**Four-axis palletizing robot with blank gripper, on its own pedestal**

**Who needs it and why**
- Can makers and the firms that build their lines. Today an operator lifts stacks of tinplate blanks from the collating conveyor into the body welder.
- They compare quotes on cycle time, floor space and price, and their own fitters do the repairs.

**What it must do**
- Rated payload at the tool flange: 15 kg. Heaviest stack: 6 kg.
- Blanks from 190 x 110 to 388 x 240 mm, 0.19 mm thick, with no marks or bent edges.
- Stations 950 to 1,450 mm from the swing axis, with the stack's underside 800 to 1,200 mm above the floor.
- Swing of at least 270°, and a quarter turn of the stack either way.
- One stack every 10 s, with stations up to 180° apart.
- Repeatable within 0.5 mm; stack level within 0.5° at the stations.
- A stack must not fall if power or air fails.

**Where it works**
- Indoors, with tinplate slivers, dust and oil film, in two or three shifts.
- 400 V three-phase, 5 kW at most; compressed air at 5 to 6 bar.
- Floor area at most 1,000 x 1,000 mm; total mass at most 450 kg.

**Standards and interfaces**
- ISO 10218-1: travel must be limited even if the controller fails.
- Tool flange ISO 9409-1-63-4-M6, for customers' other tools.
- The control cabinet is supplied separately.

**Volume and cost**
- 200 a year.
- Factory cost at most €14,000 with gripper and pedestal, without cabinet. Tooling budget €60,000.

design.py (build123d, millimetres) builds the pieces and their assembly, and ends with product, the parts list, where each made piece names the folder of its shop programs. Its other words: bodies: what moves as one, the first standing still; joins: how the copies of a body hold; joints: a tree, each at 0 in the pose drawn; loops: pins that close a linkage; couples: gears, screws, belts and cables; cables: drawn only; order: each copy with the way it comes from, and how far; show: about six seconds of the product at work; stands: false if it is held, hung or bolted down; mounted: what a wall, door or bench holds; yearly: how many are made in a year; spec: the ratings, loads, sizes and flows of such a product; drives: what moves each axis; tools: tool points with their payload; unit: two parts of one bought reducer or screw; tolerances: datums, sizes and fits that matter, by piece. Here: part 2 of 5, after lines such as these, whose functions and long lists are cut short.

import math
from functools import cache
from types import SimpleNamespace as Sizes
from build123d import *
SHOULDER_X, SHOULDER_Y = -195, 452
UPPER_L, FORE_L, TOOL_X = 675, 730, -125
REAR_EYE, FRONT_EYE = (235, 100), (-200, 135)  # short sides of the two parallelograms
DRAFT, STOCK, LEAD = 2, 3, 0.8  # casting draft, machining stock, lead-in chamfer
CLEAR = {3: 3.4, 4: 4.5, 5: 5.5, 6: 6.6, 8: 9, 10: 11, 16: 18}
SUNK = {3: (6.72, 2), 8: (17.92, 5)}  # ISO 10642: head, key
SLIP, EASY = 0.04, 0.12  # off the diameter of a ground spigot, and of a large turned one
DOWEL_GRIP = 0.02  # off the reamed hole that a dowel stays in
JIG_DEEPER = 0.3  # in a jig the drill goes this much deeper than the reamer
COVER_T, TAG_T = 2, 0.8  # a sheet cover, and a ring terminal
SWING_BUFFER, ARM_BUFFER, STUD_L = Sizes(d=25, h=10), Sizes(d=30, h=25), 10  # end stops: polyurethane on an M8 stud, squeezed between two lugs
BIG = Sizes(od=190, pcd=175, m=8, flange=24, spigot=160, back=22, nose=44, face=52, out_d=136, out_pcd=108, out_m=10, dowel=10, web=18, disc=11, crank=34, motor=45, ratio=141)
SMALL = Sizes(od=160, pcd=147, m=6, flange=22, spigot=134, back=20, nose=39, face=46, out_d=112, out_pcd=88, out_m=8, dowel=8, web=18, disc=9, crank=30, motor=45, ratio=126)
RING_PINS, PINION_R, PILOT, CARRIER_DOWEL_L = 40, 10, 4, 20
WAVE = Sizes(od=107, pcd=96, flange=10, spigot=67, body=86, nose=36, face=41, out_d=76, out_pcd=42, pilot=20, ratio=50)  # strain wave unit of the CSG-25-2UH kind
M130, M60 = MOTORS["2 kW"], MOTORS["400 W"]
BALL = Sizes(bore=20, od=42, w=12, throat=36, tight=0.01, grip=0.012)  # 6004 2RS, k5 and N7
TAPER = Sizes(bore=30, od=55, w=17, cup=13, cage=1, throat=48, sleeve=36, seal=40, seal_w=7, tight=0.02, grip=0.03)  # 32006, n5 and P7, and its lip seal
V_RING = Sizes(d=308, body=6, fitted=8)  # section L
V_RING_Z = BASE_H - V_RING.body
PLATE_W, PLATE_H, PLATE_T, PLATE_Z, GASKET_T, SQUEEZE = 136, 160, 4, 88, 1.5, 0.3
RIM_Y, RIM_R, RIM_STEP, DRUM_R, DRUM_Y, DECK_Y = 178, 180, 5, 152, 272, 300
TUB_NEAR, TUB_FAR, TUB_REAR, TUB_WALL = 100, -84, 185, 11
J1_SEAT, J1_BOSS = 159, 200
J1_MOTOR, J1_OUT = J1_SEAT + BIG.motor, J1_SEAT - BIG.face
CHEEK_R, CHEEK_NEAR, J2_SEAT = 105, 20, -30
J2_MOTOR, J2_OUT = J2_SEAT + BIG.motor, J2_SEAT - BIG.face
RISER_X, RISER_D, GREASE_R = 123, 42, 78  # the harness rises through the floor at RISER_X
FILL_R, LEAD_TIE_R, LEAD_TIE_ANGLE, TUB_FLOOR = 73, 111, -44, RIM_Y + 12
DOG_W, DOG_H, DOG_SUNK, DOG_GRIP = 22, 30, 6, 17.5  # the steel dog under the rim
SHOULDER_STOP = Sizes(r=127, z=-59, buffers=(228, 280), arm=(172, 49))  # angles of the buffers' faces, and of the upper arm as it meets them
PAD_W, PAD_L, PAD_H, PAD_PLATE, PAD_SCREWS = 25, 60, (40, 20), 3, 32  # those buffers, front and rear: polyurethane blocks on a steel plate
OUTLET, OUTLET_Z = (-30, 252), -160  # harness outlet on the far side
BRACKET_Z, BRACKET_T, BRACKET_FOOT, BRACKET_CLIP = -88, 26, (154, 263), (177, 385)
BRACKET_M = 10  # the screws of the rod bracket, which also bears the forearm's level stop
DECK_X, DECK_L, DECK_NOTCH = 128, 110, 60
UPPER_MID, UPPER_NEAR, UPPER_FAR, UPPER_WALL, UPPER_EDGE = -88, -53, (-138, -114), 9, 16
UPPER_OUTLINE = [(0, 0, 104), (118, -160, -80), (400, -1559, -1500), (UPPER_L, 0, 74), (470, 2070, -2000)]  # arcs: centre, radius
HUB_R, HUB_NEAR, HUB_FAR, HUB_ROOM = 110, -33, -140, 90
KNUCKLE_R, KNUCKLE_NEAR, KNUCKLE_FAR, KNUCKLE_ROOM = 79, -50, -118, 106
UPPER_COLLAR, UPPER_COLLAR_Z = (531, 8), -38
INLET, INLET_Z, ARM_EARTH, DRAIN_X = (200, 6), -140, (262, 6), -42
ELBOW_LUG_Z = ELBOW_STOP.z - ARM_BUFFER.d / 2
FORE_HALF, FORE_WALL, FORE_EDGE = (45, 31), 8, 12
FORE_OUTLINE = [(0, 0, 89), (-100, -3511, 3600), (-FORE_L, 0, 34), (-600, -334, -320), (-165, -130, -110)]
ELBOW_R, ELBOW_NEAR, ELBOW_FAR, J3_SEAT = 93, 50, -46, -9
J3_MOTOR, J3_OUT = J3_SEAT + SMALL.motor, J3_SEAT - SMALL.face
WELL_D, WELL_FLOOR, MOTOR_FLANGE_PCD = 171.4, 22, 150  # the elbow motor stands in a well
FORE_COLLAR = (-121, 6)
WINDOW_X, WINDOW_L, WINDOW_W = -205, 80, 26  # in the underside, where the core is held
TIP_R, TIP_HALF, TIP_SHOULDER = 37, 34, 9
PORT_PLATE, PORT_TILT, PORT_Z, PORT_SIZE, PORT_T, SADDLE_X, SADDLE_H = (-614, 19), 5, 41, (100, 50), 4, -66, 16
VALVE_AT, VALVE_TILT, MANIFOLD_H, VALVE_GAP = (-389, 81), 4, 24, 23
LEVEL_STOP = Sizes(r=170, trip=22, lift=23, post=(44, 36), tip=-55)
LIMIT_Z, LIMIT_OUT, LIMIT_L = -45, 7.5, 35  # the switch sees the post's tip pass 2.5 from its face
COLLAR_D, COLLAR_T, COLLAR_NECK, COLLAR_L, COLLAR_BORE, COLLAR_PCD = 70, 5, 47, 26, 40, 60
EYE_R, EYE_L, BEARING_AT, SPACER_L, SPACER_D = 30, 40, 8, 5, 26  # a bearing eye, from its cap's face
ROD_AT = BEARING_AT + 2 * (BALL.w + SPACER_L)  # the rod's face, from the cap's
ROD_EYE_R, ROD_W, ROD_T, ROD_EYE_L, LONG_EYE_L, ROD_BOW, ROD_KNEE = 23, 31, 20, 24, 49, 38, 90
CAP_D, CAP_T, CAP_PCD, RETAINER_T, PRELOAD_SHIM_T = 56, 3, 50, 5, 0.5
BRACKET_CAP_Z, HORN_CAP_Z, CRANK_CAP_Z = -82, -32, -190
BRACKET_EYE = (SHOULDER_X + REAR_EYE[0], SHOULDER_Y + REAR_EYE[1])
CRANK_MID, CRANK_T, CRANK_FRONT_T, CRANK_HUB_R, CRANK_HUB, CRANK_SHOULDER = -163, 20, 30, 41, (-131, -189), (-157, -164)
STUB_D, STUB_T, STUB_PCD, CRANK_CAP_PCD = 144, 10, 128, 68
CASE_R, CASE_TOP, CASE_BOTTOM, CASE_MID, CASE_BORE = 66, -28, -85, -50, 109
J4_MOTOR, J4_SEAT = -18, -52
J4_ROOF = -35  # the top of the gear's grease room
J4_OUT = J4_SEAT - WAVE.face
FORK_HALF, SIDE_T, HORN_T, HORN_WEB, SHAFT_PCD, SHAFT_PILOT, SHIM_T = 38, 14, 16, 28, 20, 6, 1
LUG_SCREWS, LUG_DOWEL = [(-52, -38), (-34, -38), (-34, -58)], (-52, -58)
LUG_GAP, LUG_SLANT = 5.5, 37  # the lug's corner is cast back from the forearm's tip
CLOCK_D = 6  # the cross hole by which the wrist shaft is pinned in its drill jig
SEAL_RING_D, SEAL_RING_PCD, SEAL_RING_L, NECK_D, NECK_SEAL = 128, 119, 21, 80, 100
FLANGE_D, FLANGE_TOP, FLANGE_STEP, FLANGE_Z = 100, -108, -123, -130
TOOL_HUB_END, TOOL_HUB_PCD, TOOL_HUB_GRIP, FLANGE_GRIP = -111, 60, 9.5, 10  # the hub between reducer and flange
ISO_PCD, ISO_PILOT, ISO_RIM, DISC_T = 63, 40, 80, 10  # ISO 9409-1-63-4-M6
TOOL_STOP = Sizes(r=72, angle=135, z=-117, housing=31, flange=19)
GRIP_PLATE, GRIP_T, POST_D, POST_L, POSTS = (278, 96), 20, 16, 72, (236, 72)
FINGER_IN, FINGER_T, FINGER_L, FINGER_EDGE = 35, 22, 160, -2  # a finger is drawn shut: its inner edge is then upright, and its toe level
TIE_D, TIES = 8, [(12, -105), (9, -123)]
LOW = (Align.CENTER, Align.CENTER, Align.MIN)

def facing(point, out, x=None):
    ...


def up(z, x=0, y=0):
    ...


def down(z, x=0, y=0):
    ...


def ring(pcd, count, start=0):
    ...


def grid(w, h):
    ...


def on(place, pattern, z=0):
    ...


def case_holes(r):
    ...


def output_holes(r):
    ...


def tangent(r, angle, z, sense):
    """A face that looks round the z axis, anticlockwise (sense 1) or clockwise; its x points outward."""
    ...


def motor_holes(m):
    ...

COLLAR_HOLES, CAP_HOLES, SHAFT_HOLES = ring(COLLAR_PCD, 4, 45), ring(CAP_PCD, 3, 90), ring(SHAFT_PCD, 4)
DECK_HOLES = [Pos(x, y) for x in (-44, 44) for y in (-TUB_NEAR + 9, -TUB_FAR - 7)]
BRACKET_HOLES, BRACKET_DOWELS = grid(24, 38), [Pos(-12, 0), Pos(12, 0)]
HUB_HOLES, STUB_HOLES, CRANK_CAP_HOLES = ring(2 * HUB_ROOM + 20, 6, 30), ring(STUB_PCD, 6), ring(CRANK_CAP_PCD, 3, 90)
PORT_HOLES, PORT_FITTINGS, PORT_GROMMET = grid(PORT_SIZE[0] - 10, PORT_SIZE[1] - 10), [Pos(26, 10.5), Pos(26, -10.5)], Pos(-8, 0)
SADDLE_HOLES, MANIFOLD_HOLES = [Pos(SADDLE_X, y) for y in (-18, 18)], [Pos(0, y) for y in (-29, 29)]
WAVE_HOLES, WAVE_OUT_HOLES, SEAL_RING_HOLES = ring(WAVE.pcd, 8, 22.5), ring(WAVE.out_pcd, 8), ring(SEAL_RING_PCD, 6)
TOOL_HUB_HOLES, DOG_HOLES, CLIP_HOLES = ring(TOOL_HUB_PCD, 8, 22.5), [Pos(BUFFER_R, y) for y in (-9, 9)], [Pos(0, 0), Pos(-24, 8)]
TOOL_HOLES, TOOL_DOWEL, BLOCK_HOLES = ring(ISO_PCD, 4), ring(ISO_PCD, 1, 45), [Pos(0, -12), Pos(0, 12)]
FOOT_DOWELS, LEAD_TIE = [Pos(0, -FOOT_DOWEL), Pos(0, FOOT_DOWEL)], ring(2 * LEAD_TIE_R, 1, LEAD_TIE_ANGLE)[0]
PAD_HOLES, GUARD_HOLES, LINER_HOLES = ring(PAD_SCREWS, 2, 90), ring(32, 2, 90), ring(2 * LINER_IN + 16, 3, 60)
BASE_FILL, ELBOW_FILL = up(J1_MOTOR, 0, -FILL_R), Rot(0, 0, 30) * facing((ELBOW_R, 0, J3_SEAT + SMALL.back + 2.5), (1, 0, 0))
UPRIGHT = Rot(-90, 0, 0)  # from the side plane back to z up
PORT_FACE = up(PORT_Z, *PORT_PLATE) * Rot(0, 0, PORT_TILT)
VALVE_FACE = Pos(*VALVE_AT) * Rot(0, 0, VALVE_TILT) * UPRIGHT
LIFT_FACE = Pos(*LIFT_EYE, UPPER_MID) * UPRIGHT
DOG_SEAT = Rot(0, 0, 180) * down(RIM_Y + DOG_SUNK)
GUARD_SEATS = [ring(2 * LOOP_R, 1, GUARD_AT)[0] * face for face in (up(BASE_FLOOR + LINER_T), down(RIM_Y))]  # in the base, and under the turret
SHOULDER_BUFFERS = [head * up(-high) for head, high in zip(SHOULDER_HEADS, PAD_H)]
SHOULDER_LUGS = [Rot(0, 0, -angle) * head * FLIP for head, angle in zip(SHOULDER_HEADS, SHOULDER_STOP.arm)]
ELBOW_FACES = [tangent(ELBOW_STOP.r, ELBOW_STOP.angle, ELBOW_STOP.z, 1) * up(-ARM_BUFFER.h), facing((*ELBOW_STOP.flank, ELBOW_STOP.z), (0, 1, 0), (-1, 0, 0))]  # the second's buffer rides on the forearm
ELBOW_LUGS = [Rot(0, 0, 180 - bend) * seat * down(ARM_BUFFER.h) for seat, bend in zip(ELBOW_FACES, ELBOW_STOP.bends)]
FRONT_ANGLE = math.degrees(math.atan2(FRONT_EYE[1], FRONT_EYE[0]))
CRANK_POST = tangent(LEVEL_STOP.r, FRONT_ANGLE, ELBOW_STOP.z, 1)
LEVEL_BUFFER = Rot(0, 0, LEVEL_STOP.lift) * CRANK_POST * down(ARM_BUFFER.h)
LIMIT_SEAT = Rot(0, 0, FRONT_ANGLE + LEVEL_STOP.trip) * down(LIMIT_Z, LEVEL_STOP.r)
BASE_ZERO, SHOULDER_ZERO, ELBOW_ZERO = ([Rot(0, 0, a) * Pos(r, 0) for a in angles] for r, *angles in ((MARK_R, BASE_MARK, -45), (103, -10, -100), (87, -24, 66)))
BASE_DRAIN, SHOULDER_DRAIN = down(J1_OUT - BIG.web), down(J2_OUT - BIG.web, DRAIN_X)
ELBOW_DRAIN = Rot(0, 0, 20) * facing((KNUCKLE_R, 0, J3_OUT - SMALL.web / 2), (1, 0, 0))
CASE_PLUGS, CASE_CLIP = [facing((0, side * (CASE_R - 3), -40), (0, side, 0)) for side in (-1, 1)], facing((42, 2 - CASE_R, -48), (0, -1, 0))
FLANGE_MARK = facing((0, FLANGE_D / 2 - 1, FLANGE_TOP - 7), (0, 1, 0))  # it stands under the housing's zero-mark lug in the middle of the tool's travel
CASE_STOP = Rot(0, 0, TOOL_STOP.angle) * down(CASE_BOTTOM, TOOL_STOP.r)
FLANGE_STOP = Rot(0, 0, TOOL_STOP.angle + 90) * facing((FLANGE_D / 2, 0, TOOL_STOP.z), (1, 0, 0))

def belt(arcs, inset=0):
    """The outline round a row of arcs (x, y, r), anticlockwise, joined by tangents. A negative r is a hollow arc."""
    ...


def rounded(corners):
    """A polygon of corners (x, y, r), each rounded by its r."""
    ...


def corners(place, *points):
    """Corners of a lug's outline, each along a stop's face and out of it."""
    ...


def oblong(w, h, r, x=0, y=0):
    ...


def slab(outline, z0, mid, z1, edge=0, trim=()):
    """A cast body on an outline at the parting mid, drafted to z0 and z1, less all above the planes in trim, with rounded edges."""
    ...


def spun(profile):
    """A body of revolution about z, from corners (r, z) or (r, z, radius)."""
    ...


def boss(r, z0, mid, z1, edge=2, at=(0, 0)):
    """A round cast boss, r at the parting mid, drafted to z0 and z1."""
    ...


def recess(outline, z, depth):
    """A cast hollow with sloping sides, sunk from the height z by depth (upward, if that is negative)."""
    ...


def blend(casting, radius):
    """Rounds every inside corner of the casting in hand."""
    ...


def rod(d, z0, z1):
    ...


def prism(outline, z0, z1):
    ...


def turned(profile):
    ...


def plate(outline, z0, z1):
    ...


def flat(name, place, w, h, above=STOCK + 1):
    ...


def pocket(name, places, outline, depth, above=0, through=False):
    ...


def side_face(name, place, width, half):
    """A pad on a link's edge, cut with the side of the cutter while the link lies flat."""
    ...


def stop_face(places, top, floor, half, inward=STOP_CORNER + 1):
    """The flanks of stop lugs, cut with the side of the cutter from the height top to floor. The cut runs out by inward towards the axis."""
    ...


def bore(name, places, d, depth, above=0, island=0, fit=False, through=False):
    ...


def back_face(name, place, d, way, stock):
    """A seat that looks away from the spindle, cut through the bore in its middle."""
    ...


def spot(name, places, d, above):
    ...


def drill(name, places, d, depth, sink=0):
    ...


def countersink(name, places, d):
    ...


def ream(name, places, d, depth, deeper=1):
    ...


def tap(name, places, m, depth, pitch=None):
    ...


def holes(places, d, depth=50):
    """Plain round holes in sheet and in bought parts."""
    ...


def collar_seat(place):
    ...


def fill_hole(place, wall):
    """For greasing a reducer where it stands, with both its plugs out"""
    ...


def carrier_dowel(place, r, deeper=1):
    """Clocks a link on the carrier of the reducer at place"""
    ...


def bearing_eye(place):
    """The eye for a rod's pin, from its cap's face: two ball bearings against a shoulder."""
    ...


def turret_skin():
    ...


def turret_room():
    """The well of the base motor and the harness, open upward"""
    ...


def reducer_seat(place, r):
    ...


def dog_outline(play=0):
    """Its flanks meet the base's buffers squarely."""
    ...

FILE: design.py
def make_turret():
    under, motor = UPRIGHT * down(J1_SEAT), up(J2_MOTOR, SHOULDER_X, SHOULDER_Y)
    cheek, pad, deck = down(J2_SEAT, SHOULDER_X, SHOULDER_Y), down(BRACKET_Z, *BRACKET_FOOT), UPRIGHT * up(DECK_Y, DECK_X)
    wall, seats = BIG.motor - BIG.back - 2, on(Pos(SHOULDER_X, SHOULDER_Y), SHOULDER_BUFFERS)
    with BuildPart() as turret:
        add(turret_skin())
        add(turret_room(), mode=Mode.SUBTRACT)
        bore("base reducer's seat", under, J1_BOSS + 12, 0, above=9, island=BIG.spigot - 20)
        bore("rim", UPRIGHT * down(RIM_Y), 2 * RIM_R + 56, 0, above=RIM_Y - J1_SEAT, island=J1_BOSS)
        reducer_seat(under, BIG)
        bore("motor spigot", under * up(-BIG.back - 2), M130.spigot, wall + STOCK, fit=True, through=True)
        bore("harness riser", UPRIGHT * down(RIM_Y, RISER_X), RISER_D, 52, through=True)
        bore("V-ring's face", UPRIGHT * down(RIM_Y), V_RING.d + 20, V_RING_Z + V_RING.fitted - RIM_Y, island=V_RING.d - 14)
        pocket("dog's seat", UPRIGHT * DOG_SEAT * up(DOG_SUNK), dog_outline(SLIP), DOG_SUNK)
        tap("dog screws", on(UPRIGHT * DOG_SEAT, DOG_HOLES), 8, 14.5)
        ream("mastering pin", UPRIGHT * BASE_ZERO[1] * down(RIM_Y), 6, 20)
        tap("lead tie", UPRIGHT * LEAD_TIE * down(RIM_Y), 6, TUB_FLOOR - RIM_Y + 3)
        tap("guard clamp", on(UPRIGHT * GUARD_SEATS[1], GUARD_HOLES), 5, TUB_FLOOR - RIM_Y + 3)
        back_face("base motor's seat", under * up(-BIG.motor), 2 * M130.corner + 10, M130.spigot, STOCK + 1)
        tap("base motor's screws", on(UPRIGHT * up(J1_MOTOR), motor_holes(M130)), 8, 15)  # blind, like the shoulder's: the grease lies behind
        fill_hole(UPRIGHT * BASE_FILL, wall)
        pocket("deck", deck, oblong(DECK_L + 60, 230, 10, -10), 0, above=7)
        tap("deck screws", on(deck, DECK_HOLES), 4, 8)
        bore("shoulder reducer's seat", cheek, 2 * CHEEK_R + 2, 0, above=STOCK + 1, island=BIG.spigot - 20)
        reducer_seat(cheek, BIG)
        bore("motor spigot", cheek * up(-BIG.back - 2), M130.spigot, wall, fit=True, through=True)  # in one set-up with the reducer's
        stop_face(seats, SHOULDER_STOP.z - PAD_L / 2 - 1, J2_SEAT + 2, PAD_W / 2)
        tap("buffers", [p for seat in seats for p in on(seat, PAD_HOLES)], 5, 11)
        ream("mastering pin", Pos(SHOULDER_X, SHOULDER_Y) * SHOULDER_ZERO[0] * up(CHEEK_NEAR), 6, CHEEK_NEAR - J2_SEAT + 1)
        pocket("bracket pad", pad, oblong(60, 78, 10), 0, above=STOCK + 1)
        tap("bracket screws", on(pad, BRACKET_HOLES), BRACKET_M, 21)
        ream("bracket dowels", on(pad, BRACKET_DOWELS), 6 - DOWEL_GRIP / 2, 10)  # grey iron bears less, and the bracket shuts them in
        collar_seat(down(OUTLET_Z, *OUTLET))
        pocket("shoulder motor's seat", motor, oblong(M130.frame + 4, M130.frame + 4, 26), 0, above=6)
        countersink("motor spigot", motor, M130.spigot + 2 * LEAD)
        tap("motor screws", on(motor, motor_holes(M130)), 8, 15)
        spot("grease plug's seat", up(CHEEK_NEAR - 1, SHOULDER_X, SHOULDER_Y + GREASE_R), 16, 2)
        tap("grease plug", up(CHEEK_NEAR - 1, SHOULDER_X, SHOULDER_Y + GREASE_R), 8, 24, pitch=1)
        tap("zeroing gauge", [up(RIM_R + 3, x, RIM_Y + 12) for x in (-28, 8)], 6, 10)
    return turret.part


def deck_sheet(thickness, depth, left, right):
    """A sheet on the tub's rim, notched from the front."""
    near, far, half = -TUB_NEAR + 2, -TUB_FAR - 1, DECK_L / 2
    with BuildPart() as cover:
        plate(rounded([(half - 2, near, 5), (half - 2, far, 5), (-half, far, 3), (-half, right, 3), (depth - half, right, 12), (depth - half, left, 12), (-half, left, 3), (-half, near, 3)]), 0, thickness)
        holes(DECK_HOLES, CLEAR[4])
    return cover.part


def make_deck_cover():
    return deck_sheet(COVER_T, DECK_NOTCH, -DECK_NOTCH / 2, DECK_NOTCH / 2)


def make_deck_gasket():
    return deck_sheet(GASKET_T, DECK_L - TUB_WALL - 1, TUB_WALL + 3 - TUB_NEAR, -TUB_FAR - TUB_WALL - 2)


def make_rod_bracket():
    with BuildPart() as bracket:
        add(rod_bracket_casting())
        bearing_eye(up(BRACKET_CAP_Z, *BRACKET_EYE))
        flat("foot", up(BRACKET_Z, *BRACKET_FOOT), 72, 82)
        drill("foot screws", on(up(BRACKET_Z, *BRACKET_FOOT), BRACKET_HOLES), CLEAR[BRACKET_M], BRACKET_T + 3)
        ream("dowels", on(up(BRACKET_Z, *BRACKET_FOOT), BRACKET_DOWELS), 6 + SLIP / 2, 12)
        spot("screw seats", on(down(BRACKET_Z - BRACKET_T, *BRACKET_FOOT), BRACKET_HOLES), 18, 3)
        tap("spare clip", Pos(*BRACKET_CLIP) * tangent(0, -55, BRACKET_Z - 15, 1), 5, 7)
    return bracket.part


@cache
def rod_bracket_casting():
    eye, mid = BRACKET_EYE, BRACKET_Z - 15
    near, far = BRACKET_Z - 3, BRACKET_Z - BRACKET_T - 2
    outline = rounded([(22, 548, 5), (64, 442, 120), (128, 330, 40), (128, 226, 8), (197, 226, 8), (197, 356, 30), (52, 564, 5)])
    hollow = rounded([(47, 514, 6), (74, 446, 110), (139, 332, 7), (187, 332, 7), (187, 352, 20), (71, 520, 6)])
    with BuildPart() as casting:
        add(slab(outline, far, mid, near, 3))
        add([recess(hollow, near, 8), recess(hollow, far, -8)], mode=Mode.SUBTRACT)
        add(boss(EYE_R, BRACKET_CAP_Z - EYE_L - 2, mid, BRACKET_CAP_Z + 2, at=eye))
        add(slab(oblong(48, 66, 6, *BRACKET_FOOT), mid, mid, BRACKET_Z + 2))
        add(eye_hole(BRACKET_CAP_Z - EYE_L - 3, mid, BRACKET_CAP_Z + 3, eye), mode=Mode.SUBTRACT)
        blend(casting, 3)
    return casting.part


def eye_hole(z0, mid, z1, at, d=BALL.od - 12):
    """A hole as cast, narrowest at the parting."""
    rim = [(d / 2 + abs(z - mid) * math.tan(math.radians(DRAFT)), z) for z in (z0, mid, z1)]
    return spun([(0, z0), *rim, (0, z1)]).moved(Pos(*at))


# ---- Upper arm
def slope(x0, z0, x1, z1, side):
    """A flank that runs from the height z0 at x0 to z1 at x1, and looks up (side 1) or down."""
    return Plane((x0, 0, z0), (0, 1, 0), Vector((z0 - z1) / (x1 - x0), 0, 1) * side)


@cache
def upper_arm_skin():
    flank = slope(0, UPPER_FAR[0], UPPER_L, UPPER_FAR[1], -1)
    arrow = rounded([(0, 54, 3), (-19, 34, 3), (-19, -34, 3), (0, -54, 3), (19, -34, 3), (19, 34, 3)]).moved(Pos(175, 8))
    with BuildPart() as skin:
        add(slab(belt(UPPER_OUTLINE), UPPER_FAR[0] - 8, UPPER_MID, UPPER_NEAR, UPPER_EDGE, [flank]))
        add(boss(HUB_R, HUB_FAR - STOCK, UPPER_MID, HUB_NEAR + STOCK, 3))
        add(boss(KNUCKLE_R, KNUCKLE_FAR - STOCK, UPPER_MID, KNUCKLE_NEAR + STOCK, 3, at=(UPPER_L, 0)))
        blend(skin, 5)
        swell = [belt([(*UPPER_COLLAR, 54), (370, 30, 14)]).moved(up(UPPER_NEAR - 12)), belt([(*UPPER_COLLAR, 38), (505, 12, 31)]).moved(up(UPPER_COLLAR_Z + 2))]
        loft(swell, ruled=True)  # the swelling under the sleeve's collar
        add(boss(COLLAR_D / 2 + 6, INLET_Z - STOCK, UPPER_MID, UPPER_MID, at=INLET))
        add(slab(arrow, UPPER_NEAR - 2, UPPER_NEAR - 2, UPPER_NEAR + 2, 1))  # field of the axis mark
        for lug in (corners(SHOULDER_LUGS[0], (14, 5), (-24, 5), (-42, -54), (-12, -68), (10, -28)), corners(SHOULDER_LUGS[1], (-24, 5), (15, 5), (13, -20), (-36, -48))):
            add(slab(rounded(lug), UPPER_MID, UPPER_MID, HUB_NEAR + 2, 2))  # the shoulder's stop lugs
        for lug in (corners(ELBOW_FACES[0], (18, 3.5), (-42, 3.5), (-72, -42), (14, -20)), corners(ELBOW_FACES[1], (-19, 3.5), (19, 3.5), (19, -20), (-19, -20))):
            add(slab(rounded(lug), UPPER_MID, UPPER_MID, UPPER_NEAR + 1, 2).moved(Pos(UPPER_L, 0)))  # seat of one of the elbow's buffers, and the face that meets the other
        add(boss(14, INLET_Z - STOCK, UPPER_MID, UPPER_MID, at=ARM_EARTH))
        add(slab(oblong(44, 22, 8, 122, 0), UPPER_NEAR - 2, UPPER_NEAR - 2, UPPER_NEAR + 9, 2))  # pad for the zeroing gauge
        add(spun([(0, -22), (20, -22), (13, 2), (0, 2)]).moved(LIFT_FACE))
        add(boss(BIG.od / 2, HUB_NEAR - 28, HUB_NEAR + 4, HUB_NEAR + 4, 3), mode=Mode.SUBTRACT)
        add(boss(BIG.spigot / 2 - 1, J2_OUT + PILOT + STOCK, HUB_NEAR - 20, HUB_NEAR - 20, 3), mode=Mode.SUBTRACT)
        add(boss(HUB_ROOM, HUB_FAR - 4, HUB_FAR - 4, J2_OUT - BIG.web - 2, 8), mode=Mode.SUBTRACT)
        add(boss(KNUCKLE_ROOM / 2 - STOCK, KNUCKLE_FAR - 4, KNUCKLE_FAR - 4, UPPER_MID - 1, 3, at=(UPPER_L, 0)), mode=Mode.SUBTRACT)
    return skin.part


@cache
def upper_arm_room():
    """The hollow that the harness runs through, with its two mouths"""
    flank = slope(0, UPPER_FAR[0] + UPPER_WALL, UPPER_L, UPPER_FAR[1] + UPPER_WALL, -1)
    with BuildPart() as room:
        add(slab(belt(UPPER_OUTLINE, UPPER_WALL), UPPER_FAR[0], UPPER_MID, UPPER_NEAR - UPPER_WALL, UPPER_EDGE - UPPER_WALL, [flank]))
        add([rod(2 * HUB_R - 2, -200, 0), rod(2 * KNUCKLE_R - 8, -200, 0).moved(Pos(UPPER_L, 0))], mode=Mode.SUBTRACT)
        add(spun([(0, -20), (10, -20), (16, -5), (0, -5)]).moved(LIFT_FACE), mode=Mode.SUBTRACT)
        add(prism(rounded(corners(SHOULDER_LUGS[0], (10, 20), (-30, 20), (-30, -14), (10, -14))), -200, 0), mode=Mode.SUBTRACT)  # solid behind the stop face
        add(boss(COLLAR_BORE / 2 + 3, UPPER_MID, UPPER_MID, UPPER_COLLAR_Z + 30, 0, at=UPPER_COLLAR))
        add(boss(COLLAR_BORE / 2 + 3, INLET_Z - 30, UPPER_MID, UPPER_MID, 0, at=INLET))
    return room.part

def make_upper_arm():
    knuckle, back, drain = up(KNUCKLE_NEAR, UPPER_L), down(KNUCKLE_FAR, UPPER_L), Pos(UPPER_L, 0) * ELBOW_DRAIN
    with BuildPart() as arm:
        add(upper_arm_skin())
        add(upper_arm_room(), mode=Mode.SUBTRACT)
        bore("skirt", up(HUB_NEAR), 2 * HUB_R + 4, 0, above=STOCK + 1, island=BIG.od - 14)
        bore("room for the case", up(HUB_NEAR), BIG.od + 6, 32)
        bore("room for the case's nose", up(HUB_NEAR - 32), BIG.spigot + 4, HUB_NEAR - 32 - J2_OUT - PILOT)
        bore("shoulder carrier's pilot", up(J2_OUT + PILOT), BIG.out_d, PILOT, fit=True)
        drill("shoulder carrier screws", on(up(J2_OUT), output_holes(BIG)), CLEAR[10], BIG.web + 3)
        carrier_dowel(down(J2_SEAT), BIG, JIG_DEEPER)
        stop_face(SHOULDER_LUGS, HUB_NEAR + STOCK, SHOULDER_STOP.z - PAD_L / 2 - 2, PAD_W / 2, inward=SHOULDER_STOP.r - PAD_W / 2 - HUB_R - 0.5)
        ream("mastering pin", SHOULDER_ZERO[1] * up(HUB_NEAR), 6, 9, JIG_DEEPER)
        bore("knuckle face", knuckle, 2 * KNUCKLE_R + 4, 0, above=STOCK + 1)
        bore("elbow carrier's pilot", knuckle, SMALL.out_d, KNUCKLE_NEAR - J3_OUT, fit=True)
        drill("elbow carrier screws", on(up(J3_OUT, UPPER_L), output_holes(SMALL)), CLEAR[8], SMALL.web + 4)
        carrier_dowel(down(J3_SEAT, UPPER_L), SMALL, JIG_DEEPER)
        stop_face(on(Pos(UPPER_L, 0), ELBOW_FACES), UPPER_NEAR + 2, UPPER_MID - 1, ARM_BUFFER.d / 2)
        tap("buffer", Pos(UPPER_L, 0) * ELBOW_FACES[0], 8, STUD_L + 2)
        ream("mastering pin", Pos(UPPER_L, 0) * ELBOW_ZERO[0] * up(UPPER_NEAR + 1), 6, UPPER_NEAR + 2 - UPPER_MID)
        fill_hole(drain, 39)
        drill("grease way", up(J3_OUT, *tuple((drain * up(-41)).position)[:2]), 6, SMALL.web / 2 + 4)
        collar_seat(up(UPPER_COLLAR_Z, *UPPER_COLLAR))
        tap("zeroing gauge", [up(HUB_NEAR + 2, 107, 66), up(UPPER_NEAR + 9, 133, 0)], 6, 9)
        bore("cover seat", down(HUB_FAR), 2 * HUB_R + 4, 0, above=STOCK + 1, island=2 * HUB_ROOM - 10)
        spot("seats of washers and drain plug", on(down(J2_OUT - BIG.web), output_holes(BIG)) + [SHOULDER_DRAIN], 22, 4)
        tap("drain plug", SHOULDER_DRAIN, 8, BIG.web + 2, pitch=1)
        tap("cover screws", on(down(HUB_FAR), HUB_HOLES), 4, 8)
        bore("stub shaft's seat", back, 2 * KNUCKLE_R + 4, 0, above=STOCK + 1, island=KNUCKLE_ROOM - 14)
        bore("stub shaft's pilot", back, KNUCKLE_ROOM, J3_OUT - SMALL.web - KNUCKLE_FAR, fit=True)
        tap("stub shaft screws", on(back, STUB_HOLES), 6, 13)
        collar_seat(down(INLET_Z, *INLET))
        side_face("lifting eye's seat", LIFT_FACE, 48, 18)
        tap("lifting eye", LIFT_FACE, 8, 23)
        spot("earth pad", down(INLET_Z, *ARM_EARTH), 32, STOCK + 1)  # kept free of paint
        tap("earth screw", down(INLET_Z, *ARM_EARTH), 6, 11)
    return arm.part


def make_shoulder_cover():
    with BuildPart() as cover:
        Cylinder(HUB_R - 4, COVER_T, align=LOW)
        holes(HUB_HOLES, CLEAR[4])
    return cover.part


def make_cable_collar():
    flange, neck, way = COLLAR_D / 2, COLLAR_NECK / 2, COLLAR_BORE / 2
    with BuildPart() as collar:
        turned([(way + 1, 0), (flange, 0), (flange, COLLAR_T - 0.5), (flange - 0.5, COLLAR_T), (neck, COLLAR_T), (neck, COLLAR_L - 1), (neck - 1, COLLAR_L), (way + 1, COLLAR_L), (way, COLLAR_L - 1), (way, 1)])
        drill("screws", on(up(COLLAR_T), COLLAR_HOLES), CLEAR[4], COLLAR_T + 0.5)
    return collar.part


# ---- Forearm
def forearm_flanks(inset=0):
    return [slope(-FORE_L, side * (FORE_HALF[1] - inset), 0, side * (FORE_HALF[0] - inset), side) for side in (1, -1)]


@cache
def forearm_skin():
    tip = (-FORE_L, 0)
    straight, folded = ELBOW_LUGS
    lug = corners(straight, (-18, 4), (19, 4)) + corners(folded, (-4, -17)) + corners(LEVEL_BUFFER, (-22, 4), (19, 4), (17, -21), (-24, -21)) + corners(folded, (19, 4), (-19, 4))
    with BuildPart() as skin:
        add(slab(belt(FORE_OUTLINE), -50, 0, 50, FORE_EDGE, forearm_flanks()))
        add(boss(ELBOW_R, ELBOW_FAR - STOCK, 0, ELBOW_NEAR + STOCK, 4))
        add(boss(TIP_R, -TIP_HALF - 2, 0, TIP_HALF + 2, at=tip))
        blend(skin, 4)
        add(boss(COLLAR_D / 2 + 4, 0, 0, ELBOW_NEAR + 2, at=FORE_COLLAR))
        add(slab(oblong(PORT_SIZE[0] + 28, PORT_SIZE[1] + 5, 6, -11).moved(Pos(*PORT_PLATE) * Rot(0, 0, PORT_TILT)), 0, 0, PORT_Z + 2, 1.5))
        add(slab(oblong(50, 18, 4, 0, -5).moved(Pos(*VALVE_AT) * Rot(0, 0, VALVE_TILT)), -36, 0, 36, 2))
        add(slab(rounded(lug), ELBOW_LUG_Z - 1, -30, -30, 2))  # stop lugs for the upper arm and the bell crank
        add(boss(14, LIMIT_Z - 2, -30, -30, at=tuple(LIMIT_SEAT.position)[:2]))
        add(boss(SMALL.od / 2 - 1, ELBOW_FAR - 4, ELBOW_FAR - 4, J3_SEAT - STOCK, 3), mode=Mode.SUBTRACT)
        add(boss(WELL_D / 2 - STOCK, WELL_FLOOR + STOCK, ELBOW_NEAR + 4, ELBOW_NEAR + 4, 1), mode=Mode.SUBTRACT)
        add(eye_hole(ELBOW_FAR, 0, ELBOW_NEAR + 4, (0, 0), SMALL.spigot - 10), mode=Mode.SUBTRACT)
        add(eye_hole(-TIP_HALF - 3, 0, TIP_HALF + 3, tip, TAPER.od - 14), mode=Mode.SUBTRACT)
    return skin.part


@cache
def forearm_room():
    """The hollow that the harness runs through, with its three mouths"""
    with BuildPart() as room:
        add(slab(belt(FORE_OUTLINE, FORE_WALL), -50, 0, 50, FORE_EDGE - FORE_WALL, forearm_flanks(FORE_WALL)))
        add([rod(2 * ELBOW_R - 2, -60, 60), rod(2 * TIP_R + 4, -60, 60).moved(Pos(-FORE_L, 0))], mode=Mode.SUBTRACT)
        add(boss(COLLAR_BORE / 2 + 3, 0, 0, ELBOW_NEAR + 30, 0, at=FORE_COLLAR))
        add(slab(oblong(PORT_SIZE[0] - 16, PORT_SIZE[1] - 8, 9).moved(Pos(*PORT_PLATE) * Rot(0, 0, PORT_TILT)), 0, 0, PORT_Z + 30))
        add(slab(oblong(WINDOW_L, 70, 14, WINDOW_X, -20), -WINDOW_W / 2, 0, WINDOW_W / 2, 10))
    return room.part


def make_forearm():
    with BuildPart() as arm:
        add(forearm_skin())
        add(forearm_room(), mode=Mode.SUBTRACT)
        bore("skirt", down(ELBOW_FAR), 2 * ELBOW_R + 2, 0, above=STOCK + 1, island=SMALL.od - 14)
        bore("room for the case", down(ELBOW_FAR), SMALL.od + 4, J3_SEAT - ELBOW_FAR)
        bore("reducer spigot", down(J3_SEAT), SMALL.spigot, WELL_FLOOR - J3_SEAT, fit=True, through=True)  # the motor flange's pilot too
        tap("case screws", on(down(J3_SEAT), case_holes(SMALL)), 6, 15)
        stop_face([*ELBOW_LUGS, LEVEL_BUFFER], ELBOW_LUG_Z - 2, UPPER_NEAR + 1, ARM_BUFFER.d / 2)
        tap("elbow's buffer", ELBOW_LUGS[1], 8, 20)
        tap("bell crank's buffer", LEVEL_BUFFER, 8, STUD_L + 2)
        bore("limit switch's seat", LIMIT_SEAT, 30, 0, above=STOCK)
        tap("limit switch", LIMIT_SEAT, 12, 15, pitch=1)
        ream("mastering pin", ELBOW_ZERO[1] * down(ELBOW_FAR), 6, 9, JIG_DEEPER)
        bore("rim of the well", up(ELBOW_NEAR), 2 * ELBOW_R + 2, 0, above=STOCK + 1, island=WELL_D - 20)
        bore("motor well", up(ELBOW_NEAR), WELL_D, ELBOW_NEAR - WELL_FLOOR)
        countersink("motor flange's pilot", up(WELL_FLOOR), SMALL.spigot + 2 * LEAD)
        tap("motor flange screws", on(up(WELL_FLOOR), ring(MOTOR_FLANGE_PCD, 4)), 6, 15)
        fill_hole(ELBOW_FILL, ELBOW_R - SMALL.spigot / 2)
        collar_seat(up(ELBOW_NEAR, *FORE_COLLAR))
        for side in (up(TIP_HALF, -FORE_L), down(-TIP_HALF, -FORE_L)):
            bore("tip face", side, 2 * TIP_R + 4, 0, above=STOCK)
            bore("wrist bearing seat", side, TAPER.od - TAPER.grip, TIP_HALF - TIP_SHOULDER, fit=True)
        bore("tip's throat", down(-TIP_SHOULDER, -FORE_L), TAPER.throat, 2 * TIP_SHOULDER, through=True)  # bored with one seat, it centres the other
        pocket("port plate's seat", PORT_FACE, oblong(PORT_SIZE[0] + 36, PORT_SIZE[1] + 14, 10, -11), 0, above=STOCK)
        tap("port plate and saddle", on(PORT_FACE, PORT_HOLES + SADDLE_HOLES), 4, 8)
        side_face("valve pad", VALVE_FACE, 64, 38)
        tap("manifold screws", on(VALVE_FACE, MANIFOLD_HOLES), 4, 8)
    return arm.part


def make_elbow_motor_flange():
    t, rim, pilot, way = J3_MOTOR - WELL_FLOOR, WELL_D / 2 - 0.3, (SMALL.spigot - SLIP) / 2, M130.spigot / 2
    top, inside = ELBOW_NEAR + 1 - WELL_FLOOR, M130.corner + 0.8
    with BuildPart() as flange:
        turned([(way + 0.5, -6), (pilot - 1, -6), (pilot, -5), (pilot, 0), (rim - LEAD, 0), (rim, LEAD), (rim, top - 0.5), (rim - 0.5, top),
                (inside + 0.5, top), (inside, top - 0.5), (inside, t), (way + LEAD, t), (way, t - LEAD), (way, -5.5)])
        tap("motor screws", on(up(t), motor_holes(M130)), 8, t + 3)
        drill("flange screws", on(up(t), ring(MOTOR_FLANGE_PCD, 4)), CLEAR[6], t + 0.5)
        spot("counterbores", on(up(t - 7), ring(MOTOR_FLANGE_PCD, 4)), 11, 7)
    return flange.part


def make_port_plate():
    with BuildPart() as port:
        plate(oblong(*PORT_SIZE, 5), 0, PORT_T)
        holes(PORT_HOLES, CLEAR[4])
        holes([PORT_GROMMET], 26)
        tap("bulkhead unions", on(up(PORT_T), PORT_FITTINGS), 16, PORT_T + 2.5, pitch=1)
        tap("spare conduit flange", on(up(PORT_T) * PORT_GROMMET, grid(29, 29)), 3, PORT_T + 1.5)
    return port.part


# ---- Levelling linkage
def rod_eye(x, z0, z1):
    bore("eye face", up(z1, x), 2 * ROD_EYE_R + 4, 0, above=STOCK)
    bore("eye face", down(z0, x), 2 * ROD_EYE_R + 4, 0, above=STOCK)
    bore("pin seat", up(z1, x), BALL.bore, z1 - z0, fit=True, through=True)
    countersink("pin seat", down(z0, x), BALL.bore + 2 * LEAD)


def bar(line, w, r):
    """A strip of width w along a bent line, with its ends rounded by r."""
    points = [Vector(*p) for p in line]
    ways = [(b - a).normalized() for a, b in zip(points, points[1:])]
    sides = [((a + b) / (1 + a.dot(b))).rotate(Axis.Z, -90) * (w / 2) for a, b in zip(ways[:1] + ways, ways + ways[-1:])]
    radii = [r, *[30] * (len(points) - 2), r]
    return rounded([(*tuple(p + s)[:2], k) for p, s, k in zip(points, sides, radii)] + [(*tuple(p - s)[:2], k) for p, s, k in zip(points, sides, radii)][::-1])


def ribbed_bar(line, inner, w, t, mid=0):
    """A cast bar of I section along line, hollowed on both sides along inner."""
    with BuildPart() as beam:
        add(slab(bar(line, w, 4), mid - t / 2, mid, mid + t / 2, 2.5))
        add([recess(bar(inner, w - 13, 6), mid + side * t / 2, side * 5) for side in (1, -1)], mode=Mode.SUBTRACT)
    return beam.part


@cache
def rear_rod_casting():
    knees, start = [(ROD_KNEE, -ROD_BOW), (UPPER_L - ROD_KNEE, -ROD_BOW)], 0.3
    inner = [(start * ROD_KNEE, -start * ROD_BOW), *knees, (UPPER_L - start * ROD_KNEE, -start * ROD_BOW)]
    with BuildPart() as casting:
        add(ribbed_bar([(0, 0), *knees, (UPPER_L, 0)], inner, ROD_W, ROD_T))
        add([boss(ROD_EYE_R, -ROD_EYE_L / 2 - 2, 0, ROD_EYE_L / 2 + 2, at=(x, 0)) for x in (0, UPPER_L)])
        blend(casting, 5)
    return casting.part


def make_rear_rod():
    with BuildPart() as link:
        add(rear_rod_casting())
        for x in (0, UPPER_L):
            rod_eye(x, -ROD_EYE_L / 2, ROD_EYE_L / 2)
    return link.part


FORWARD_EYES = [(0, -LONG_EYE_L + ROD_EYE_L / 2, ROD_EYE_L / 2), (-FORE_L, -ROD_EYE_L / 2, LONG_EYE_L - ROD_EYE_L / 2)]  # x, from z, to z


@cache
def forward_rod_casting():
    with BuildPart() as casting:
        add(ribbed_bar([(-FORE_L, 0), (0, 0)], [(30 - FORE_L, 0), (-30, 0)], ROD_W, ROD_T))
        add([boss(ROD_EYE_R, z0 - 2, 0, z1 + 2, at=(x, 0)) for x, z0, z1 in FORWARD_EYES])
        blend(casting, 5)
    return casting.part


def make_forward_rod():
    with BuildPart() as link:
        add(forward_rod_casting())
        for eye in FORWARD_EYES:
            rod_eye(*eye)
    return link.part


@cache
def bell_crank_casting():
    near, far, thick = CRANK_MID + CRANK_T / 2, CRANK_MID - CRANK_T / 2, CRANK_FRONT_T / 2
    turn, length, (wide, deep) = Rot(0, 0, math.degrees(math.atan2(REAR_EYE[1], REAR_EYE[0]))), math.hypot(*REAR_EYE), LEVEL_STOP.post
    hollow = belt([(66, 0, 20), (length - 46, 0, 12)])
    front = belt([(0, 0, 32), (LEVEL_STOP.r + 12, -12, 30), (math.hypot(*FRONT_EYE), 0, 17)])
    with BuildPart() as casting:
        add(slab(belt([(0, 0, 32), (length, 0, 17)]), far, CRANK_MID, near, 2.5).moved(turn))
        add([recess(hollow, near, 5).moved(turn), recess(hollow, far, -5).moved(turn)], mode=Mode.SUBTRACT)
        add(slab(front, CRANK_MID - thick, CRANK_MID, CRANK_MID + thick, 2.5).moved(Rot(0, 0, FRONT_ANGLE)))  # solid, for the post twists it
        add(slab(oblong(wide, deep, 8, LEVEL_STOP.r, 6 - deep / 2), CRANK_MID, CRANK_MID, LEVEL_STOP.tip + 2).moved(Rot(0, 0, FRONT_ANGLE)))  # stop post
        for eye in (REAR_EYE, FRONT_EYE):
            add(boss(EYE_R, CRANK_CAP_Z - 2, CRANK_MID, CRANK_CAP_Z + EYE_L + 2, at=eye))
            add(eye_hole(CRANK_CAP_Z - 3, CRANK_MID, CRANK_CAP_Z + EYE_L + 3, eye), mode=Mode.SUBTRACT)
        add(boss(CRANK_HUB_R, CRANK_HUB[1] - 2, CRANK_MID, CRANK_HUB[0] + 2))
        add(eye_hole(CRANK_HUB[1] - 3, CRANK_MID, CRANK_HUB[0] + 3, (0, 0), TAPER.od - 14), mode=Mode.SUBTRACT)
        blend(casting, 3)
    return casting.part


def make_bell_crank():
    with BuildPart() as crank:
        add(bell_crank_casting())
        for eye in (REAR_EYE, FRONT_EYE):
            bearing_eye(down(CRANK_CAP_Z, *eye))
        for side, depth in ((up(CRANK_HUB[0]), CRANK_HUB[0] - CRANK_SHOULDER[0]), (down(CRANK_HUB[1]), CRANK_SHOULDER[1] - CRANK_HUB[1])):
            bore("hub face", side, 2 * CRANK_HUB_R + 4, 0, above=STOCK)
            bore("hub bearing seat", side, TAPER.od - TAPER.grip, depth, fit=True)
        bore("hub's throat", down(CRANK_SHOULDER[1]), TAPER.throat, CRANK_SHOULDER[0] - CRANK_SHOULDER[1], through=True)
        tap("hub cap screws", on(down(CRANK_HUB[1]), CRANK_CAP_HOLES), 4, 8)
        bore("post's tip", Rot(0, 0, FRONT_ANGLE) * up(LEVEL_STOP.tip, LEVEL_STOP.r, -12), 48, 0, above=STOCK)
        stop_face([CRANK_POST], LEVEL_STOP.tip, ELBOW_LUG_Z - 4, LEVEL_STOP.post[0] / 2)
    return crank.part


STUB_COLLAR = KNUCKLE_FAR - CRANK_SHOULDER[0] - TAPER.w
STUB_L = KNUCKLE_FAR - CRANK_SHOULDER[1] + TAPER.w


def make_crank_shaft():
    pilot, rim, collar, seat, end = (KNUCKLE_ROOM - EASY) / 2, STUB_D / 2, TAPER.seal / 2, (TAPER.bore + TAPER.tight) / 2, STUB_L - 0.5
    with BuildPart() as shaft:
        turned([(0, -4), (pilot - 1, -4), (pilot, -3), (pilot, 0), (rim, 0), (rim, STUB_T - 1), (rim - 1, STUB_T), (collar, STUB_T), (collar, STUB_COLLAR - 1.5), (collar - 0.6, STUB_COLLAR),
                (seat, STUB_COLLAR), (seat, end - 1), (seat - 1, end), (0, end)])
        drill("flange screws", on(up(STUB_T), STUB_HOLES), CLEAR[6], STUB_T + 0.5)
        tap("retainer screw", up(end), 8, 18)
    return shaft.part


def pivot_pin(eye):
    r, length = (BALL.bore + BALL.tight) / 2, ROD_AT - BEARING_AT - 0.5 + eye
    with BuildPart() as pin:
        turned([(0, -4), (13, -4), (14, -3), (14, 0), (r, 0), (r, length - 1), (r - 1, length), (0, length)])
        tap("retainer screw", up(length), 8, 18)
        tap("puller thread", down(-4), 6, 8)
    return pin.part


def make_pivot_pin():
    return pivot_pin(ROD_EYE_L)


def make_long_pivot_pin():
    return pivot_pin(LONG_EYE_L)


def spacer(bore_d, od, length, within=0):
    """A sleeve. Its collar, if it has one, keeps it centred in the bore within until the shaft comes."""
    a, b, c, collar = bore_d / 2 + 0.05, od / 2, 0.4, within / 2 - 0.5
    outside = [(b, 0), (b, 2 * c), (collar, 2 * c)] if within else [(b - c, 0), (b, c)]
    with BuildPart() as sleeve:
        turned([(a + c, 0), *outside, *[(r, length - z) for r, z in outside[::-1]], (a + c, length), (a, length - c), (a, c)])
    return sleeve.part


def make_pivot_spacer():  # on the rod's side its collar shields the eye's throat
    return spacer(BALL.bore, SPACER_D, SPACER_L, BALL.throat)


def make_pivot_outer_spacer():  # the second bearing is pressed home against it
    return spacer(BALL.throat, BALL.od - EASY, SPACER_L)


def make_wrist_spacer():
    return spacer(TAPER.bore, TAPER.seal, FORK_HALF - TIP_SHOULDER - TAPER.w - SHIM_T)


def make_crank_preload_spacer():
    """With a shim between two cones, inside their cages"""
    return spacer(TAPER.bore, TAPER.sleeve, CRANK_SHOULDER[0] - CRANK_SHOULDER[1] - PRELOAD_SHIM_T)


def make_wrist_preload_spacer():  # shimmed like the crank's
    return spacer(TAPER.bore, TAPER.sleeve, 2 * TIP_SHOULDER - PRELOAD_SHIM_T)


def retainer(d):
    with BuildPart() as washer:
        turned([(0, 0), (d / 2, 0), (d / 2, RETAINER_T - 0.5), (d / 2 - 0.5, RETAINER_T), (0, RETAINER_T)])
        drill("screw", up(RETAINER_T), CLEAR[8], RETAINER_T + 0.5, sink=SUNK[8][0])
    return washer.part


def make_pivot_retainer():
    return retainer(SPACER_D)


def make_crank_retainer():
    return retainer(TAPER.bore + 7)


def cap(d, seat, reach, pattern, m):
    spigot, inside = (seat - EASY) / 2, seat / 2 - 3
    with BuildPart() as lid:
        turned([(0, 0), (inside, 0), (inside, -reach), (spigot - 0.5, -reach), (spigot, 0.5 - reach), (spigot, 0), (d / 2, 0), (d / 2, CAP_T - 0.6), (d / 2 - 0.6, CAP_T), (0, CAP_T)])
        drill("screws", on(up(CAP_T), pattern), CLEAR[m], CAP_T + 0.5)
    return lid.part


def make_pivot_cap():
    return cap(CAP_D, BALL.od, BEARING_AT - 0.15, CAP_HOLES, 3)  # it seats before it can load the balls


def make_crank_cap():
    return cap(2 * CRANK_HUB_R - 4, TAPER.od, 4, CRANK_CAP_HOLES, 4)


# ---- Wrist
@cache
def wrist_housing_casting():
    relief = Plane(Pos(-TOOL_X, 0) * Rot(0, LUG_SLANT, 0) * up(-TIP_R - LUG_GAP))
    with BuildPart() as casting:
        add(boss(CASE_R, CASE_BOTTOM - 2, CASE_MID, CASE_TOP, 4))
        add(slab(oblong(79, 72, 8, 3.5), CASE_MID, CASE_MID, J4_MOTOR + 2, 2))
        add(slab(oblong(76, 2 * FORK_HALF + 5, 6, 66), -70, CASE_MID, CASE_TOP - 1.5, 3).split(relief, Keep.BOTTOM))  # lug for the side plates
        add(slab(oblong(34, 70, 6, 53), CASE_MID, CASE_MID, -4, 4))
        blend(casting, 3)
        add(slab(oblong(44, 47, 5, 32, -43), -58, CASE_MID, -32, 3))  # pad for the cable clip
        add(slab(oblong(20, 30, 5, 3 - CASE_R), -66, CASE_MID, CASE_TOP - 2, 3))  # zero-mark lug
        add(slab(oblong(42, 34, 10, TOOL_STOP.r - 6), CASE_BOTTOM - 2.5, CASE_MID, CASE_MID + 6, 3).moved(Rot(0, 0, TOOL_STOP.angle)))  # lug for the stop pin
        add(boss(CASE_BORE / 2 - STOCK, CASE_BOTTOM - 3, CASE_BOTTOM - 3, J4_SEAT - STOCK, 3), mode=Mode.SUBTRACT)
    return casting.part


def make_wrist_housing():
    with BuildPart() as housing:
        add(wrist_housing_casting())
        bore("seal ring's seat", down(CASE_BOTTOM), 2 * TOOL_STOP.r + 34, 0, above=STOCK, island=CASE_BORE - 14)  # and the stop lug's face
        bore("room for the reducer", down(CASE_BOTTOM), CASE_BORE, J4_SEAT - CASE_BOTTOM, fit=True)
        bore("reducer spigot", down(J4_SEAT), WAVE.spigot, J4_ROOF - J4_SEAT, fit=True)
        tap("reducer screws", on(down(J4_SEAT), WAVE_HOLES), 5, 12)
        tap("seal ring screws", on(down(CASE_BOTTOM), SEAL_RING_HOLES), 4, 10)
        ream("stop pin", CASE_STOP, 12 - DOWEL_GRIP, TOOL_STOP.housing + 1)
        pocket("motor seat", up(J4_MOTOR), oblong(76, 80, 8, -3), 0, above=STOCK)
        bore("motor spigot", down(J4_ROOF), M60.spigot, J4_MOTOR - J4_ROOF, fit=True, through=True)  # in one set-up with the reducer's
        countersink("motor spigot", up(J4_MOTOR), M60.spigot + 2 * LEAD)
        tap("motor screws", on(up(J4_MOTOR), motor_holes(M60)), 5, 11)
        for side in (-1, 1):
            flank = [facing((x - TOOL_X, side * FORK_HALF, y), (0, side, 0)) for x, y in (*LUG_SCREWS, LUG_DOWEL)]
            pocket("side plate's seat", facing((86, side * FORK_HALF, CASE_MID), (0, side, 0)), oblong(56, 60, 6), 0, above=4)
            tap("side plate screws", flank[:-1], 6, 16)
            ream("side plate dowel", flank[-1], 6 - DOWEL_GRIP, 10)
        spot("grease plugs' seats", CASE_PLUGS, 16, 4)
        tap("grease plugs", CASE_PLUGS, 8, 33, pitch=1)
        pocket("clip's seat", CASE_CLIP, oblong(50, 40, 6, -9), 0, above=4)
        tap("clip screws", on(CASE_CLIP, CLIP_HOLES), 4, 8)
    return housing.part


def fork_holes(side, depth, pilot, gap):
    """The holes for shaft and lug in a side plate, whose inner face looks up (side 1) or down."""
    inner = up(-FORK_HALF) if side > 0 else down(FORK_HALF)
    lug = [Pos(x, side * y) for x, y in LUG_SCREWS]
    bore("shaft pilot", inner, pilot + SLIP, SHAFT_PILOT + gap, fit=True)
    drill("shaft screws", on(inner, SHAFT_HOLES), CLEAR[5], depth)
    drill("lug screws", on(inner, lug), CLEAR[6], depth)
    ream("dowel", inner * Pos(LUG_DOWEL[0], side * LUG_DOWEL[1]), 6, depth)


def make_wrist_side_plate():
    top = FORK_HALF + SIDE_T
    with BuildPart() as side:
        plate(belt([(0, 0, 35), (-54, -8, -18), (-56, -33, 6), (-56, -62, 6), (-30, -54, 14)]), FORK_HALF, top)
        fork_holes(-1, SIDE_T + 1, TAPER.bore + TAPER.tight, 0.3)
        spot("counterbores", on(up(top - 2), SHAFT_HOLES), 9.5, 2)
        spot("counterbores", [up(top - 6, *p) for p in LUG_SCREWS], 11, 6)
    return side.part


@cache
def wrist_horn_casting():
    near, mid, far = -FORK_HALF - 2, -FORK_HALF - 12, -FORK_HALF - HORN_WEB
    outline = belt([(0, 0, 35), (-58, 42, -30), (-108, 42, -26), (*FRONT_EYE, 26), (-166, -14, 10), (-70, -31, -7), (-55, -62, 7), (-30, -55, 14)])
    with BuildPart() as casting:
        add(slab(outline, far, mid, near, 3))
        add(slab(belt([(0, 0, 29), (-51, -34, 8), (-51, -59, 7), (-31, -54, 11)]), mid, mid, -FORK_HALF + 2))
        add(recess(belt([(-188, 94, 12), (-158, 2, 12), (-150, 8, 10)]), far, -9), mode=Mode.SUBTRACT)
        add(boss(EYE_R, HORN_CAP_Z - EYE_L - 2, mid, HORN_CAP_Z + 2, at=FRONT_EYE))
        add(eye_hole(HORN_CAP_Z - EYE_L - 3, mid, HORN_CAP_Z + 3, FRONT_EYE), mode=Mode.SUBTRACT)
        blend(casting, 3)
    return casting.part


def make_wrist_horn():
    seat = -FORK_HALF - HORN_T
    with BuildPart() as horn:
        add(wrist_horn_casting())
        bearing_eye(up(HORN_CAP_Z, *FRONT_EYE))
        flat("inner face", up(-FORK_HALF, -15, -18), 100, 110)
        fork_holes(1, HORN_WEB + 1, TAPER.seal, 0)
        spot("counterbores", on(down(seat), SHAFT_HOLES), 9.5, HORN_WEB + 1 - HORN_T)
        spot("counterbores", [down(seat, *p) for p in LUG_SCREWS], 11, HORN_WEB + 1 - HORN_T)
    return horn.part

def make_wrist_shaft():  # pressed in from the horn's side, up to its collar
    r, half, collar, shoulder = (TAPER.bore + TAPER.tight) / 2, FORK_HALF + SHAFT_PILOT, TAPER.seal / 2, -TIP_SHOULDER - TAPER.w
    with BuildPart() as shaft:
        turned([(0, -half), (collar - 0.5, -half), (collar, 0.5 - half), (collar, shoulder - 1), (collar - 0.5, shoulder), (r, shoulder), (r, half - 1), (r - 1, half), (0, half)])
        ream("clocking hole", facing((0, r + 0.2, 0), (0, 1, 0)), CLOCK_D, 2 * r + 1, JIG_DEEPER)  # both screw circles are drilled from it, in line
        for end in (up(half), down(-half)):
            tap("side plate screws", on(end, SHAFT_HOLES), 5, 14)
    return shaft.part


def make_seal_ring():
    pilot, rim, body, seat, throat = (CASE_BORE - EASY) / 2, SEAL_RING_D / 2, CASE_BORE / 2 + 0.5, NECK_SEAL / 2, WAVE.body / 2 + 2
    with BuildPart() as seal_ring:
        turned([(throat, -3), (pilot - 0.5, -3), (pilot, -2.5), (pilot, 0), (rim, 0), (rim, 5), (rim - 1, 6), (body, 6), (body, SEAL_RING_L - 1), (body - 1, SEAL_RING_L),
                (seat + LEAD, SEAL_RING_L), (seat, SEAL_RING_L - LEAD), (seat, SEAL_RING_L - 11), (throat, SEAL_RING_L - 11)])
        drill("screws", on(up(6), SEAL_RING_HOLES), CLEAR[4], 6.5)
    return seal_ring.part


def make_tool_hub():  # the lip seal runs on it
    neck, pilot, end = NECK_D / 2, (WAVE.pilot - SLIP) / 2, down(TOOL_HUB_END)
    thick = J4_OUT - TOOL_HUB_END
    with BuildPart() as hub:
        turned([(0, TOOL_HUB_END), (neck - 0.5, TOOL_HUB_END), (neck, TOOL_HUB_END + 0.5), (neck, J4_OUT - 1.5), (neck - 0.6, J4_OUT), (pilot, J4_OUT), (pilot, J4_OUT + PILOT - 0.5), (pilot - 0.5, J4_OUT + PILOT), (0, J4_OUT + PILOT)])
        drill("output screws", on(end, WAVE_OUT_HOLES), CLEAR[8], thick + 0.5)
        spot("counterbores", on(end, WAVE_OUT_HOLES, TOOL_HUB_GRIP - thick), 14, thick - TOOL_HUB_GRIP)
        tap("flange screws", on(end, TOOL_HUB_HOLES), 5, 12)
    return hub.part


def make_tool_flange():
    rim, end, pilot, iso, thick = FLANGE_D / 2, ISO_RIM / 2, (NECK_D + SLIP) / 2, ISO_PILOT / 2, TOOL_HUB_END - FLANGE_Z
    face = down(FLANGE_Z)
    with BuildPart() as flange:
        turned([(0, FLANGE_Z + 6), (iso, FLANGE_Z + 6), (iso, FLANGE_Z + LEAD), (iso + LEAD, FLANGE_Z), (end - 0.5, FLANGE_Z), (end, FLANGE_Z + 0.5), (end, FLANGE_STEP),
                (rim - 0.5, FLANGE_STEP), (rim, FLANGE_STEP + 0.5), (rim, FLANGE_TOP - 1), (rim - 1, FLANGE_TOP),
                (pilot + 0.3, FLANGE_TOP), (pilot, FLANGE_TOP - 0.3), (pilot, TOOL_HUB_END), (0, TOOL_HUB_END)])
        drill("hub screws", on(face, TOOL_HUB_HOLES), CLEAR[5], thick + 0.5)
        spot("counterbores", on(face, TOOL_HUB_HOLES, FLANGE_GRIP - thick), 9.5, thick - FLANGE_GRIP)
        tap("ISO 9409 screws", on(face, TOOL_HOLES), 6, 12)
        ream("ISO 9409 dowel", on(face, TOOL_DOWEL), 6, 9)
        ream("stop pin", FLANGE_STOP, 10 - DOWEL_GRIP, TOOL_STOP.flange + 1)
        spot("zero screw's seat", FLANGE_MARK, 12, 2)
        tap("zero screw", FLANGE_MARK, 5, 7.5)
    return flange.part


# ---- Gripper
def make_clamp_disc():
    rim, pilot, top = FLANGE_D / 2, (ISO_PILOT - SLIP) / 2, DISC_T + GRIP_T + 5
    with BuildPart() as disc:
        turned([(13, 0), (rim - 1, 0), (rim, 1), (rim, DISC_T), (pilot, DISC_T), (pilot, top - 1), (pilot - 1, top), (13, top)])
        drill("screws", on(down(0), TOOL_HOLES), CLEAR[6], DISC_T + 0.5)
    return disc.part


def make_gripper_plate():
    with BuildPart() as upper:
        plate(oblong(*GRIP_PLATE, 6), 0, GRIP_T)
        bore("pilot", up(GRIP_T), ISO_PILOT, GRIP_T, fit=True, through=True)
        for x, w, h in ((80, 54, 84), (113, 40, 48)):
            pocket("lightening", [up(GRIP_T, -x), up(GRIP_T, x)], oblong(w, h, 9), GRIP_T - 4)
        drill("flange screws", on(up(GRIP_T), TOOL_HOLES), CLEAR[6], GRIP_T + 0.5)
        ream("dowel", on(up(GRIP_T), [Rot(0, 0, -90) * TOOL_DOWEL[0]]), 6 - DOWEL_GRIP, 8)
        drill("post screws", on(up(GRIP_T), grid(*POSTS)), CLEAR[8], GRIP_T + 0.5)
        spot("counterbores", on(up(GRIP_T - 9), grid(*POSTS)), 15, 9)
    return upper.part


def stud_bar(d, length, m):
    with BuildPart() as spacer_bar:
        turned([(0, 0), (d / 2 - 0.5, 0), (d / 2, 0.5), (d / 2, length - 0.5), (d / 2 - 0.5, length), (0, length)])
        for end in (up(length), down(0)):
            tap("screw", end, m, 2 * m + 3)
    return spacer_bar.part


def make_post():
    return stud_bar(POST_D, POST_L, 8)


def make_finger_tie():
    return stud_bar(TIE_D, 2 * FINGER_IN, 4)
